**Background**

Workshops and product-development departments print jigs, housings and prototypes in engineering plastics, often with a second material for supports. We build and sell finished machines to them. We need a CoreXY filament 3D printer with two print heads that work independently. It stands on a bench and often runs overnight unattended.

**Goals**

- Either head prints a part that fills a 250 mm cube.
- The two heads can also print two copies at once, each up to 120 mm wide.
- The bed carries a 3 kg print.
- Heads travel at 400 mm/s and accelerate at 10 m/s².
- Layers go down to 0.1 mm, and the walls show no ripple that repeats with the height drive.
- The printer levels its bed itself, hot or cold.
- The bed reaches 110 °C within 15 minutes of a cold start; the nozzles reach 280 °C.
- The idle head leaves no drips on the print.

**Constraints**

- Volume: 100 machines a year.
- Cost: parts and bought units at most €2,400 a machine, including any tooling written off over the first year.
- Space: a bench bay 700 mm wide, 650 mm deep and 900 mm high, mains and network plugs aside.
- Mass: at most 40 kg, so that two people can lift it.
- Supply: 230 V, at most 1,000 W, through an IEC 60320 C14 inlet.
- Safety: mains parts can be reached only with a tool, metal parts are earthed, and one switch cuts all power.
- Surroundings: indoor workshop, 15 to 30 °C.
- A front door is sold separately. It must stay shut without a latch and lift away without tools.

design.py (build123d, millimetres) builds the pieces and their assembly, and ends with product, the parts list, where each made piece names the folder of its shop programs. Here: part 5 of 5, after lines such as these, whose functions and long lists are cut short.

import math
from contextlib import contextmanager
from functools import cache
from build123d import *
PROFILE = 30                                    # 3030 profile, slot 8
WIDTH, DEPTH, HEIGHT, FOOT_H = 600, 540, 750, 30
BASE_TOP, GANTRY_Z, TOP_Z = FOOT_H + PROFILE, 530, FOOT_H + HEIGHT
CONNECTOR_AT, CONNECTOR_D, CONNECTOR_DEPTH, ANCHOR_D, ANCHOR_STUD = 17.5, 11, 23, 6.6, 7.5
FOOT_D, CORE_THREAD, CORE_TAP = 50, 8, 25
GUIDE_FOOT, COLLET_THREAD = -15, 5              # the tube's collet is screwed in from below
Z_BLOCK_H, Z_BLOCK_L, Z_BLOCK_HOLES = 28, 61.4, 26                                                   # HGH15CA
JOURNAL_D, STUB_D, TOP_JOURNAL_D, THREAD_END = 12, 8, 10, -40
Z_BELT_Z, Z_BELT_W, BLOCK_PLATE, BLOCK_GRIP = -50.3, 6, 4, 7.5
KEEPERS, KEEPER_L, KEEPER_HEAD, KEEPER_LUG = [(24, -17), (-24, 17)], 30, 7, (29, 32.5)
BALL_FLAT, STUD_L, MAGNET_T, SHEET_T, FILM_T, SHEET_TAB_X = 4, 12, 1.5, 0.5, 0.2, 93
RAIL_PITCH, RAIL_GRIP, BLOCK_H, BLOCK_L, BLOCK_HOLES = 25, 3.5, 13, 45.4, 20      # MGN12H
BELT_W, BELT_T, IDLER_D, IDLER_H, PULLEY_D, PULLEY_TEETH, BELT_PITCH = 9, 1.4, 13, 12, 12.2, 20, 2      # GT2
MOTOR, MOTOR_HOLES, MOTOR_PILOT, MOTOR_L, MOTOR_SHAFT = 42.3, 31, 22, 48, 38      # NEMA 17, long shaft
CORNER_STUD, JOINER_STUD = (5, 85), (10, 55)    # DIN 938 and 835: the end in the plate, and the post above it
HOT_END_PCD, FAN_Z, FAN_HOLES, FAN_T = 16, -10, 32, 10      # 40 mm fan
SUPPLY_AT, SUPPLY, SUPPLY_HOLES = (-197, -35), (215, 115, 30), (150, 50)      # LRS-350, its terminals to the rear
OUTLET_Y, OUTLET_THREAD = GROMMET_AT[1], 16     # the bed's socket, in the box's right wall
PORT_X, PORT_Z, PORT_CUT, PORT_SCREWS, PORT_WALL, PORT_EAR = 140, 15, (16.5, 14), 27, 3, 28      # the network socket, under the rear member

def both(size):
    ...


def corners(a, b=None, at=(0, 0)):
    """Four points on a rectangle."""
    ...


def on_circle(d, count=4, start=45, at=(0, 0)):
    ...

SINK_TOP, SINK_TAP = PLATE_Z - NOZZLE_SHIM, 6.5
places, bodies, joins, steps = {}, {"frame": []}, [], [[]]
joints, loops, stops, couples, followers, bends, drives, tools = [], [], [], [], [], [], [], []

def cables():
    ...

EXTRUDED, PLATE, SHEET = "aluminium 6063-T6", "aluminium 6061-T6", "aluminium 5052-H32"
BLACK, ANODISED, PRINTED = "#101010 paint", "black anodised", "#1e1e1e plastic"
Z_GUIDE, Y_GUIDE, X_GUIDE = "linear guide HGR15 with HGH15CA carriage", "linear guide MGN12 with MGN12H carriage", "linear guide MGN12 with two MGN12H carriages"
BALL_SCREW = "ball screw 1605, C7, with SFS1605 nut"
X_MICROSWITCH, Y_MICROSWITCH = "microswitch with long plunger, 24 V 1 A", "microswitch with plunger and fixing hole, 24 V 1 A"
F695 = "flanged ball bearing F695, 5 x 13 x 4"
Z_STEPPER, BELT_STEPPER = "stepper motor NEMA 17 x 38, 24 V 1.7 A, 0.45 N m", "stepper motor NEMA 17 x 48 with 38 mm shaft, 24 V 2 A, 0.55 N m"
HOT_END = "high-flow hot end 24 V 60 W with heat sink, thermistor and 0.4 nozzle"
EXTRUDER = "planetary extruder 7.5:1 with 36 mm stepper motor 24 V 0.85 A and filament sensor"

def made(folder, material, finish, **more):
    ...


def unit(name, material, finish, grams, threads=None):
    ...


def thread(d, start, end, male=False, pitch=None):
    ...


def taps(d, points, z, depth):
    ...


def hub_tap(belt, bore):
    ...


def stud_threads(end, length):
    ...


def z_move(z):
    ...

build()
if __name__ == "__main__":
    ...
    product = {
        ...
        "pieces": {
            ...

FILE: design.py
            "Right ooze bracket": made("right_ooze_bracket", "PA12", PRINTED),
            "Left head body": made("left_head_body", "PA12", PRINTED),
            "Right head body": made("right_head_body", "PA12", PRINTED),
            "Inlet box": made("inlet_box", "ABS V0", PRINTED),
            "Inlet lid": made("inlet_lid", "ABS V0", PRINTED),
            "Port holder": made("port_holder", "ASA", PRINTED),
            "Belt grip": made("belt_grip", "PA12", PRINTED),
            "Fan duct": made("fan_duct", "PA12", PRINTED),
            "Board holder": made("board_holder", "PA12", PRINTED),
            "Relief cap": made("relief_cap", "PA12", PRINTED),
            "Cable holder": made("cable_holder", "PA12", PRINTED),
            "Holder cap": made("holder_cap", "PA12", PRINTED),
            "Cable anchor": made("cable_anchor", "ASA", PRINTED),
            "Bearing housing": made("bearing_housing", "steel C45", "blackened steel"),
            "Bearing gland": made("bearing_gland", "free-cutting steel 11SMnPb30", "blackened steel"),
            "Bearing collar": made("bearing_collar", "free-cutting steel 11SMnPb30", "blackened steel"),
            "Middle ring": made("middle_ring", PLATE, "aluminium"),
            "Motor slider": made("motor_slider", PLATE, "aluminium"),
            "Bed plate": made("bed_plate", PLATE, "aluminium"),
            "Bed spacer": made("bed_spacer", PLATE, "aluminium"),
            "Tray spacer": made("tray_spacer", PLATE, "aluminium"),
            "Rail nut strip": made("rail_nut_strip", PLATE, "aluminium"),
            "Joiner nut strip": made("joiner_nut_strip", PLATE, "aluminium"),
            "Wiper blade": made("wiper_blade", "silicone", "black rubber"),

            "Print sheet": made("print_sheet", "spring steel", "blackened steel"),
            "Spacer 9": made("spacer_9", PLATE, "aluminium"),
            "Spacer 15": made("spacer_15", PLATE, "aluminium"),
            "Spacer 27": made("spacer_27", PLATE, "aluminium"),
            "Spacer 36": made("spacer_36", PLATE, "aluminium"),
            "Motor plate": made("motor_plate", PLATE, ANODISED),
            "Lower motor plate": made("lower_motor_plate", PLATE, ANODISED),
            "Left bearing plate": made("left_bearing_plate", PLATE, ANODISED),
            "Right bearing plate": made("right_bearing_plate", PLATE, ANODISED),
            "Upper joiner": made("upper_joiner", PLATE, ANODISED),
            "Lower joiner": made("lower_joiner", PLATE, ANODISED),
            "Head plate": made("head_plate", PLATE, ANODISED),
            "X beam": made("x_beam", "mild steel S235", "#4a4a4a paint"),
            "Left ooze blade": made("left_ooze_blade", "stainless spring steel 301", "stainless steel", flexible=True),
            "Right ooze blade": made("right_ooze_blade", "stainless spring steel 301", "stainless steel", flexible=True),
            "Nozzle shim": made("nozzle_shim", "stainless steel 304", "stainless steel"),
            "Heat shield": made("heat_shield", "stainless steel 304", "stainless steel"),
            "Tray": made("tray", SHEET, "aluminium"),
            "Mains cover": made("mains_cover", SHEET, "aluminium"),
            "Light bar": made("light_bar", "FR4", "black plastic"),
            "Head board": made("head_board", "FR4", "black plastic"),
            "Controller": made("controller", "FR4", "green plastic"),
            "Foot": unit("levelling foot 50 mm, M8 stud, rubber pad", "PA6", "black plastic", 55, [thread(CORE_THREAD, (0, 0, FOOT_H), (0, 0, FOOT_H + 20), male=True)]),
            "Connector barrel": unit("quick connector for slot 8: barrel", "steel", "zinc steel", 7, taps(8, [(0, 0)], 0.8, -13.8)),
            "Connector anchor": unit("quick connector for slot 8: anchor with M6 stud", "steel", "zinc steel", 8, [thread(6, (0, 0, -1), (0, 0, ANCHOR_STUD), male=True)]),
            "Corner bracket": unit("cast corner bracket 3030", "aluminium", BLACK, 20),
            "Grommet": unit("grommet for a 20 mm hole", "rubber", "black rubber", 1),
            "Cover grommet": unit("grommet for a 13 mm hole", "rubber", "black rubber", 0.6),
            "Tube collet": unit("push-in fitting M6 for 4 mm tube, bored through", "brass", "black plastic", 4, [thread(6, (0, 0, 0), (0, 0, -COLLET_THREAD), male=True)]),
            "Z rail": unit(Z_GUIDE, "steel", "steel", 540),
            "Z carriage": unit(Z_GUIDE, "steel", "#1c1c1c paint", 180, taps(4, corners(Z_BLOCK_HOLES), Z_BLOCK_H, -5)),
            "Y rail": unit(Y_GUIDE, "steel", "steel", 234),
            "Y carriage": unit(Y_GUIDE, "steel", "steel", 54, taps(3, corners(BLOCK_HOLES), BLOCK_H, -3.5)),
            "X rail": unit(X_GUIDE, "steel", "steel", 305),
            "X carriage": unit(X_GUIDE, "steel", "steel", 54, taps(3, corners(BLOCK_HOLES), BLOCK_H, -3.5)),
            "Ball screw": unit(BALL_SCREW, "steel", "steel", 580, [thread(JOURNAL_D, (0, 0, -23), (0, 0, THREAD_END), male=True, pitch=1)]),
            "Ball nut": unit(BALL_SCREW, "steel", "steel", 170),
            "Z motor stator": unit(Z_STEPPER, "steel", BLACK, 230, taps(3, corners(MOTOR_HOLES), 0, -4.5)),
            "Z motor rotor": unit(Z_STEPPER, "steel", "steel", 60),
            "Belt motor stator": unit(BELT_STEPPER, "steel", BLACK, 300, taps(3, corners(MOTOR_HOLES), 0, -4.5)),
            "Belt motor rotor": unit(BELT_STEPPER, "steel", "steel", 90),
            "Z motor pulley": unit("GT2 pulley, 20 teeth, 6 mm belt, bore 5", "aluminium", "aluminium", 4, hub_tap(Z_BELT_W, 5)),
            "Screw pulley": unit("GT2 pulley, 20 teeth, 6 mm belt, bore 8", "aluminium", "aluminium", 3, hub_tap(Z_BELT_W, STUB_D)),
            "Belt pulley": unit("GT2 pulley, 20 teeth, 9 mm belt, bore 5", "aluminium", "aluminium", 7, hub_tap(BELT_W, 5)),
            "Idler": unit("ball-bearing idler for 9 mm belt, bore 5 (F695, 695, F695)", "steel", "steel", 8),
            "Z belt": unit("timing belt GT2 6 mm, closed, 70 teeth", "rubber", "black rubber", 1.5),
            "Y belt": unit("timing belt GT2 9 mm, glass cord", "rubber", "black rubber", 16),
            "X belt": unit("timing belt GT2 9 mm, glass cord, cut to 2.1 m", "rubber", "black rubber", 34),
            "Shaft seal": unit("lip seal G 16 x 24 x 3, NBR", "rubber NBR", "black rubber", 1),
            "Bed ball": unit("steel ball 10 mm, tapped M4", "steel", "steel", 3.3, taps(4, [(0, 0)], BALL_FLAT, -7.5)),
            "Bed heater": unit("silicone heater mat 230 V 600 W with thermistor and thermal fuse", "silicone", "#3a2a26 plastic", 260),
            "Magnet layer": unit("self-adhesive magnet sheet 1.5 mm", "ferrite magnet", "black rubber", 520),
            "Print film": unit("self-adhesive PEI film 0.2 mm, textured, cut to size", "PEI", "#5a5a5a plastic", 27),
            "X switch": unit(X_MICROSWITCH, "PA6", "black plastic", 1),
            "X switch plunger": unit(X_MICROSWITCH, "POM", "black plastic", 0.1),
            "Y switch": unit(Y_MICROSWITCH, "PA6", "black plastic", 1),
            "Y switch plunger": unit(Y_MICROSWITCH, "POM", "black plastic", 0.1),
            "Hot end": unit(HOT_END, "copper", "black rubber", 20),
            "Heat sink": unit(HOT_END, "aluminium", BLACK, 25, taps(3, on_circle(HOT_END_PCD), SINK_TOP, -SINK_TAP)),
            "Hot end fan": unit("fan 4010 24 V 2 W", "PBT-GF30", "black plastic", 14),
            "Blower": unit("blower fan 4020 24 V 4 W", "PBT-GF30", "black plastic", 25),
            "Extruder housing": unit(EXTRUDER, "PA6-GF30", PRINTED, 55),
            "Extruder gear": unit(EXTRUDER, "steel", "steel", 9),
            "Extruder stator": unit(EXTRUDER, "steel", BLACK, 70),
            "Extruder rotor": unit(EXTRUDER, "steel", "steel", 18),
            "Bed probe": unit("eddy-current bed sensor 3.3 V", "FR4", "black plastic", 4),
            "Power supply": unit("power supply LRS-350-24, 230 V to 24 V 14.6 A", "aluminium", "aluminium", 760, taps(4, corners(*SUPPLY_HOLES), 0, 3.5)),
            "Relay": unit("solid-state relay 230 V 25 A, 24 V input, with finger cover", "PBT-GF30", "black plastic", 100),
            "Mains inlet": unit("IEC C14 inlet, 250 V 10 A", "PA6", "black plastic", 10),
            "Fuse holder": unit("snap-in fuse holder 250 V with 5 x 20 fuse, T 6.3 A", "PA6", "black plastic", 7),
            "Mains switch": unit("snap-in rocker switch, two-pole, 250 V 10 A", "PA6", "black plastic", 5),
            "Bed plug": unit("moulded cable plug M12, S-coded, 2 poles and earth, 630 V 12 A", "TPU", "black plastic", 20, [thread(12, (0, 0, 3), (0, 0, 10), male=True, pitch=1)]),
            "Bed socket": unit("panel socket M12, S-coded, 2 poles and earth, 630 V 12 A", "brass", "nickel", 18,
                               [thread(OUTLET_THREAD, (0, 0, 0), (0, 0, -10), male=True, pitch=1.5), thread(12, (0, 0, 10), (0, 0, 2), pitch=1)]),
            "Computer": unit("single-board computer Raspberry Pi 4, 5 V 3 A", "FR4", "green plastic", 46),
            "Stepper driver": unit("stepper driver module TMC5160 with heat sink, 24 V 3 A", "FR4", "black plastic", 7),
            "Network socket": unit("panel socket RJ45 with patch lead", "PVC", "black plastic", 12, taps(3, [(x, 0) for x in both(PORT_SCREWS)], 0, -6)),
            "Socket nut M16": unit("gland locknut M16x1.5", "brass", "nickel", 3, [thread(OUTLET_THREAD, (0, 0, 0), (0, 0, 3), pitch=1.5)]),
            "Keeper screw M3x30": unit("wafer head screw M3x30", "steel", "steel", 2.2, [thread(3, (0, 0, 0), (0, 0, -KEEPER_L), male=True)]),
            "Stud M5x55": unit("stud DIN 835 M5x55", "steel", "zinc steel", 9, stud_threads(*JOINER_STUD)),
            "Stud M5x85": unit("stud DIN 938 M5x85", "steel", "zinc steel", 13, stud_threads(*CORNER_STUD)),
            "Slot nut M3": unit("serrated hammer nut M3 for slot 8", "steel", "zinc steel", 3, taps(3, [(0, 0)], -0.6, -6.4)),
            "Slot nut M4": unit("serrated hammer nut M4 for slot 8", "steel", "zinc steel", 3, taps(4, [(0, 0)], -0.6, -6.4)),
            "Slot nut M5": unit("serrated hammer nut M5 for slot 8", "steel", "zinc steel", 3, taps(5, [(0, 0)], -0.6, -6.4)),
            "Slot nut M6": unit("serrated hammer nut M6 for slot 8", "steel", "zinc steel", 3, taps(6, [(0, 0)], -0.6, -6.4)),
            "Shim": unit("shim washer 5 x 8 x 1", "steel", "steel", 0.2),
            "Spacer 2": unit("spacer washer 5.3 x 8 x 2", "aluminium", "aluminium", 0.15),
            "Spacer 3": unit("spacer washer 5.3 x 8 x 3", "aluminium", "aluminium", 0.23),
            "Fixed bearing inner ring": {"bought": "BEARING 6001"},
            "Fixed bearing outer ring": {"bought": "BEARING 6001"},
            "Top bearing inner ring": {"bought": "BEARING 6000"},
            "Top bearing outer ring": {"bought": "BEARING 6000"},
            "Shaft bearing inner ring": unit(F695, "steel", "steel", 0.8),
            "Shaft bearing outer ring": unit(F695, "steel", "steel", 2),
            "Locknut M12": {"bought": "ISO10511 M12x1"},
            "Locknut M5": {"bought": "ISO7040 M5"},
            "Locknut M4": {"bought": "ISO10511 M4"},
            "Jam nut M5": {"bought": "ISO4035 M5"},
            "Clinch nut M3": {"bought": "CLINCH M3"},
            "Clinch nut M4": {"bought": "CLINCH M4"},
            "Earth stud": {"bought": "STUD M4x12"},
            "Nut M6": {"bought": "ISO4032 M6", "finish": "zinc steel"},
            "Lock washer M4": unit("toothed lock washer DIN 6797 M4", "steel", "zinc steel", 0.2),
            "Lock washer M6": unit("toothed lock washer DIN 6797 M6", "steel", "zinc steel", 0.4),
            "Earth lug M4": unit("crimp ring terminal M4", "copper", "tin", 1.0),
            "Earth lug M6": unit("crimp ring terminal M6", "copper", "tin", 1.5),
            "Mains clip": unit("P-clip DIN 3016, 6 mm, silicone lined", "stainless steel", "steel", 3),
            "Sensor clip": unit("P-clip DIN 3016, 3 mm, silicone lined", "stainless steel", "steel", 2),
            "Umbilical clip": unit("twin cable clip 2 x 5, silicone lined", "stainless steel", "steel", 3),
            "Edge grommet": unit("clip-on edge grommet for 2 mm sheet", "rubber", "black rubber", 2),
            "Washer M6": {"bought": "ISO7089 M6", "finish": "zinc steel"},
            "Washer M3": {"bought": "ISO7089 M3", "finish": "zinc steel"},
            "Insert M3": {"bought": "INSERT M3x4"},
            "Insert M4": {"bought": "INSERT M4x6"},
            "Insert M5": {"bought": "INSERT M5x6"},
            "Insert M6": {"bought": "INSERT M6x8"},
            "Standoff M3": {"bought": "STANDOFF M3x8"},
            "Standoff M2.5": {"bought": "STANDOFF M2.5x8"},
            "Track pin": unit("hardened dowel pin ISO 8734, 3 m6 x 10, 60 HRC", "bearing steel 100Cr6", "steel", 0.55),
            "Seat pin": unit("hardened dowel pin ISO 8734, 3 m6 x 16, 60 HRC", "bearing steel 100Cr6", "steel", 0.9),
            "Cross pin": {"bought": "ISO2338 4x35"},
            "Track ball": unit("steel ball 4 mm, grade 100", "steel", "steel", 0.26),
            "Track magnet": {"bought": "MAGNET 8x3"},
            "Seat magnet": {"bought": "MAGNET 8x8"},
            "Door magnet": {"bought": "MAGNET 12x3"},
            "Set screw M3x4": {"bought": "ISO4026 M3x4", "finish": "zinc steel"},
            "Set screw M8x12": {"bought": "ISO4026 M8x12", "finish": "zinc steel"},
            "Cap screw M2.5x6": {"bought": "ISO4762 M2.5x6", "finish": "zinc steel"},
            "Cap screw M3x8": {"bought": "ISO4762 M3x8", "finish": "zinc steel"},
            "Cap screw M3x10": {"bought": "ISO4762 M3x10", "finish": "zinc steel"},
            "Cap screw M3x16": {"bought": "ISO4762 M3x16", "finish": "zinc steel"},
            "Cap screw M3x25": {"bought": "ISO4762 M3x25", "finish": "zinc steel"},
            "Cap screw M4x16": {"bought": "ISO4762 M4x16", "finish": "zinc steel"},
            "Cap screw M5x12": {"bought": "ISO4762 M5x12", "finish": "zinc steel"},
            "Cap screw M5x16": {"bought": "ISO4762 M5x16", "finish": "zinc steel"},
            "Cap screw M5x25": {"bought": "ISO4762 M5x25", "finish": "zinc steel"},
            "Cap screw M5x30": {"bought": "ISO4762 M5x30", "finish": "zinc steel"},
            "Cap screw M5x50": {"bought": "ISO4762 M5x50", "finish": "zinc steel"},
            "Cap screw M6x12": {"bought": "ISO4762 M6x12", "finish": "zinc steel"},
            "Cap screw M6x16": {"bought": "ISO4762 M6x16", "finish": "zinc steel"},
            "Button screw M3x6": {"bought": "ISO7380 M3x6", "finish": "zinc steel"},
            "Button screw M3x8": {"bought": "ISO7380 M3x8", "finish": "zinc steel"},
            "Button screw M3x14": {"bought": "ISO7380 M3x14", "finish": "zinc steel"},
            "Button screw M4x5": {"bought": "ISO7380 M4x5", "finish": "zinc steel"},
            "Button screw M4x6": {"bought": "ISO7380 M4x6", "finish": "zinc steel"},
            "Button screw M4x8": {"bought": "ISO7380 M4x8", "finish": "zinc steel"},
            "Button screw M4x10": {"bought": "ISO7380 M4x10", "finish": "zinc steel"},
            "Button screw M5x16": {"bought": "ISO7380 M5x16", "finish": "zinc steel"},
            "Button screw M5x25": {"bought": "ISO7380 M5x25", "finish": "zinc steel"},
            "Button screw M6x8": {"bought": "ISO7380 M6x8", "finish": "zinc steel"},
            "Button screw M6x12": {"bought": "ISO7380 M6x12", "finish": "zinc steel"},
            "Button screw M8x20": {"bought": "ISO7380 M8x20", "finish": "zinc steel"},
            "Countersunk screw M3x10": {"bought": "ISO10642 M3x10", "finish": "zinc steel"},
            "Countersunk screw M3x14": {"bought": "ISO10642 M3x14", "finish": "zinc steel"},
            "Countersunk screw M4x25": {"bought": "ISO10642 M4x25", "finish": "zinc steel"},
            "Tapping screw 2.2x6.5": {"bought": "TAPPING 2.2x6.5", "finish": "zinc steel"},
            "Tapping screw 2.2x13": {"bought": "TAPPING 2.2x13", "finish": "zinc steel"},
            "Tapping screw 2.9x9.5": {"bought": "TAPPING 2.9x9.5", "finish": "zinc steel"},
            "Tapping screw 2.9x13": {"bought": "TAPPING 2.9x13", "finish": "zinc steel"},
            "Tapping screw 2.9x16": {"bought": "TAPPING 2.9x16", "finish": "zinc steel"},
        },
        "bodies": bodies,
        "joins": joins,
        "joints": joints,
        "loops": loops,
        "stops": stops,
        "couples": couples,
        "followers": followers,
        "bends": bends,
        "drives": drives,
        "tools": tools,
        # Mains, 230 V 4.3 A: inlet, 6.3 A fuse and two-pole switch, which is the stop: it cuts every drive and heater.
        #   It feeds the power supply and, through the relay, the bed's plug and a thermal fuse, the 600 W bed. Box and cover shut it in.
        #   Earth goes from the first stud to the supply and the bed; from the second to a side member, the rear member, the rear post and the floor.
        #   The connectors, in their bare holes, and the serrated slot nuts carry it on through the frame and to the rails.
        #   Leads take it from the members to each bearing housing, and from there to the Z motor's slider.
        # 24 V 14.6 A, from the power supply to the controller, with a fuse for each branch:
        #   10 A: three Z motors (1.7 A) and four belt motors (2 A), each on a 3 A (4.2 A peak) driver with a four-core lead; the 5 V converter;
        #   5 A each: two umbilicals (3.7 A, with the CAN pair) to the head boards;
        #   1 A: two light bars (0.17 A each) and the relay's input, on low-side switches; 0.5 A: the drivers' blower (0.17 A), always on.
        # Each head board: extruder motor (0.85 A) on a 2 A driver; heater (2.5 A) and, behind a 0.5 A fuse, fan and blower on low-side switches;
        #   inputs for thermistor, X switch, filament sensor and, on the left, the bed probe.
        # 5 V 3 A, from the controller's converter: the computer, whose lead also carries the serial link. Its network port is led out at the rear.
        # 3.3 V, on each board: logic, probe, Y switch and bed thermistor.
        # The steppers have no brakes or encoders. The Z drivers have an enable of their own, and hold the bed while the others are let go.
        "cables": cables(),
        "carries": [{"on": ["Print film-1"], "newtons": 30}],
        "order": steps[0],
        "show": [
            {"move": {"x left": 120, "x right": -120, "y": -70}, "seconds": 1},
            {"move": {"x left": 190, "x right": -50, "y": 90, "left extruder": 180, "right extruder": 180, **z_move(-5)}, "seconds": 1},
            {"move": {"x left": 70, "x right": -170, "y": 130, "left extruder": 360, "right extruder": 360, **z_move(-40)}, "seconds": 1},
            {"move": {"x left": 0, "x right": -330, "y": -120, "left extruder": 360, "right extruder": 720, **z_move(-120)}, "seconds": 1.2},
            {"move": {"x left": 330, "x right": 0, "y": 60, "left extruder": 720, "right extruder": 720, **z_move(-220)}, "seconds": 1.3},
            {"move": {"x left": 0, "y": 0, **z_move(-290)}, "seconds": 1}],
        "spec": {
            "grams": 30000,
            "size": [WIDTH + FOOT_D - PROFILE, DEPTH + FOOT_D - PROFILE, TOP_Z], "volts": 230, "watts": 1000,
            "hot": {"Bed heater-1": 110, "Hot end-1": 280, "Hot end-2": 280}},
    }
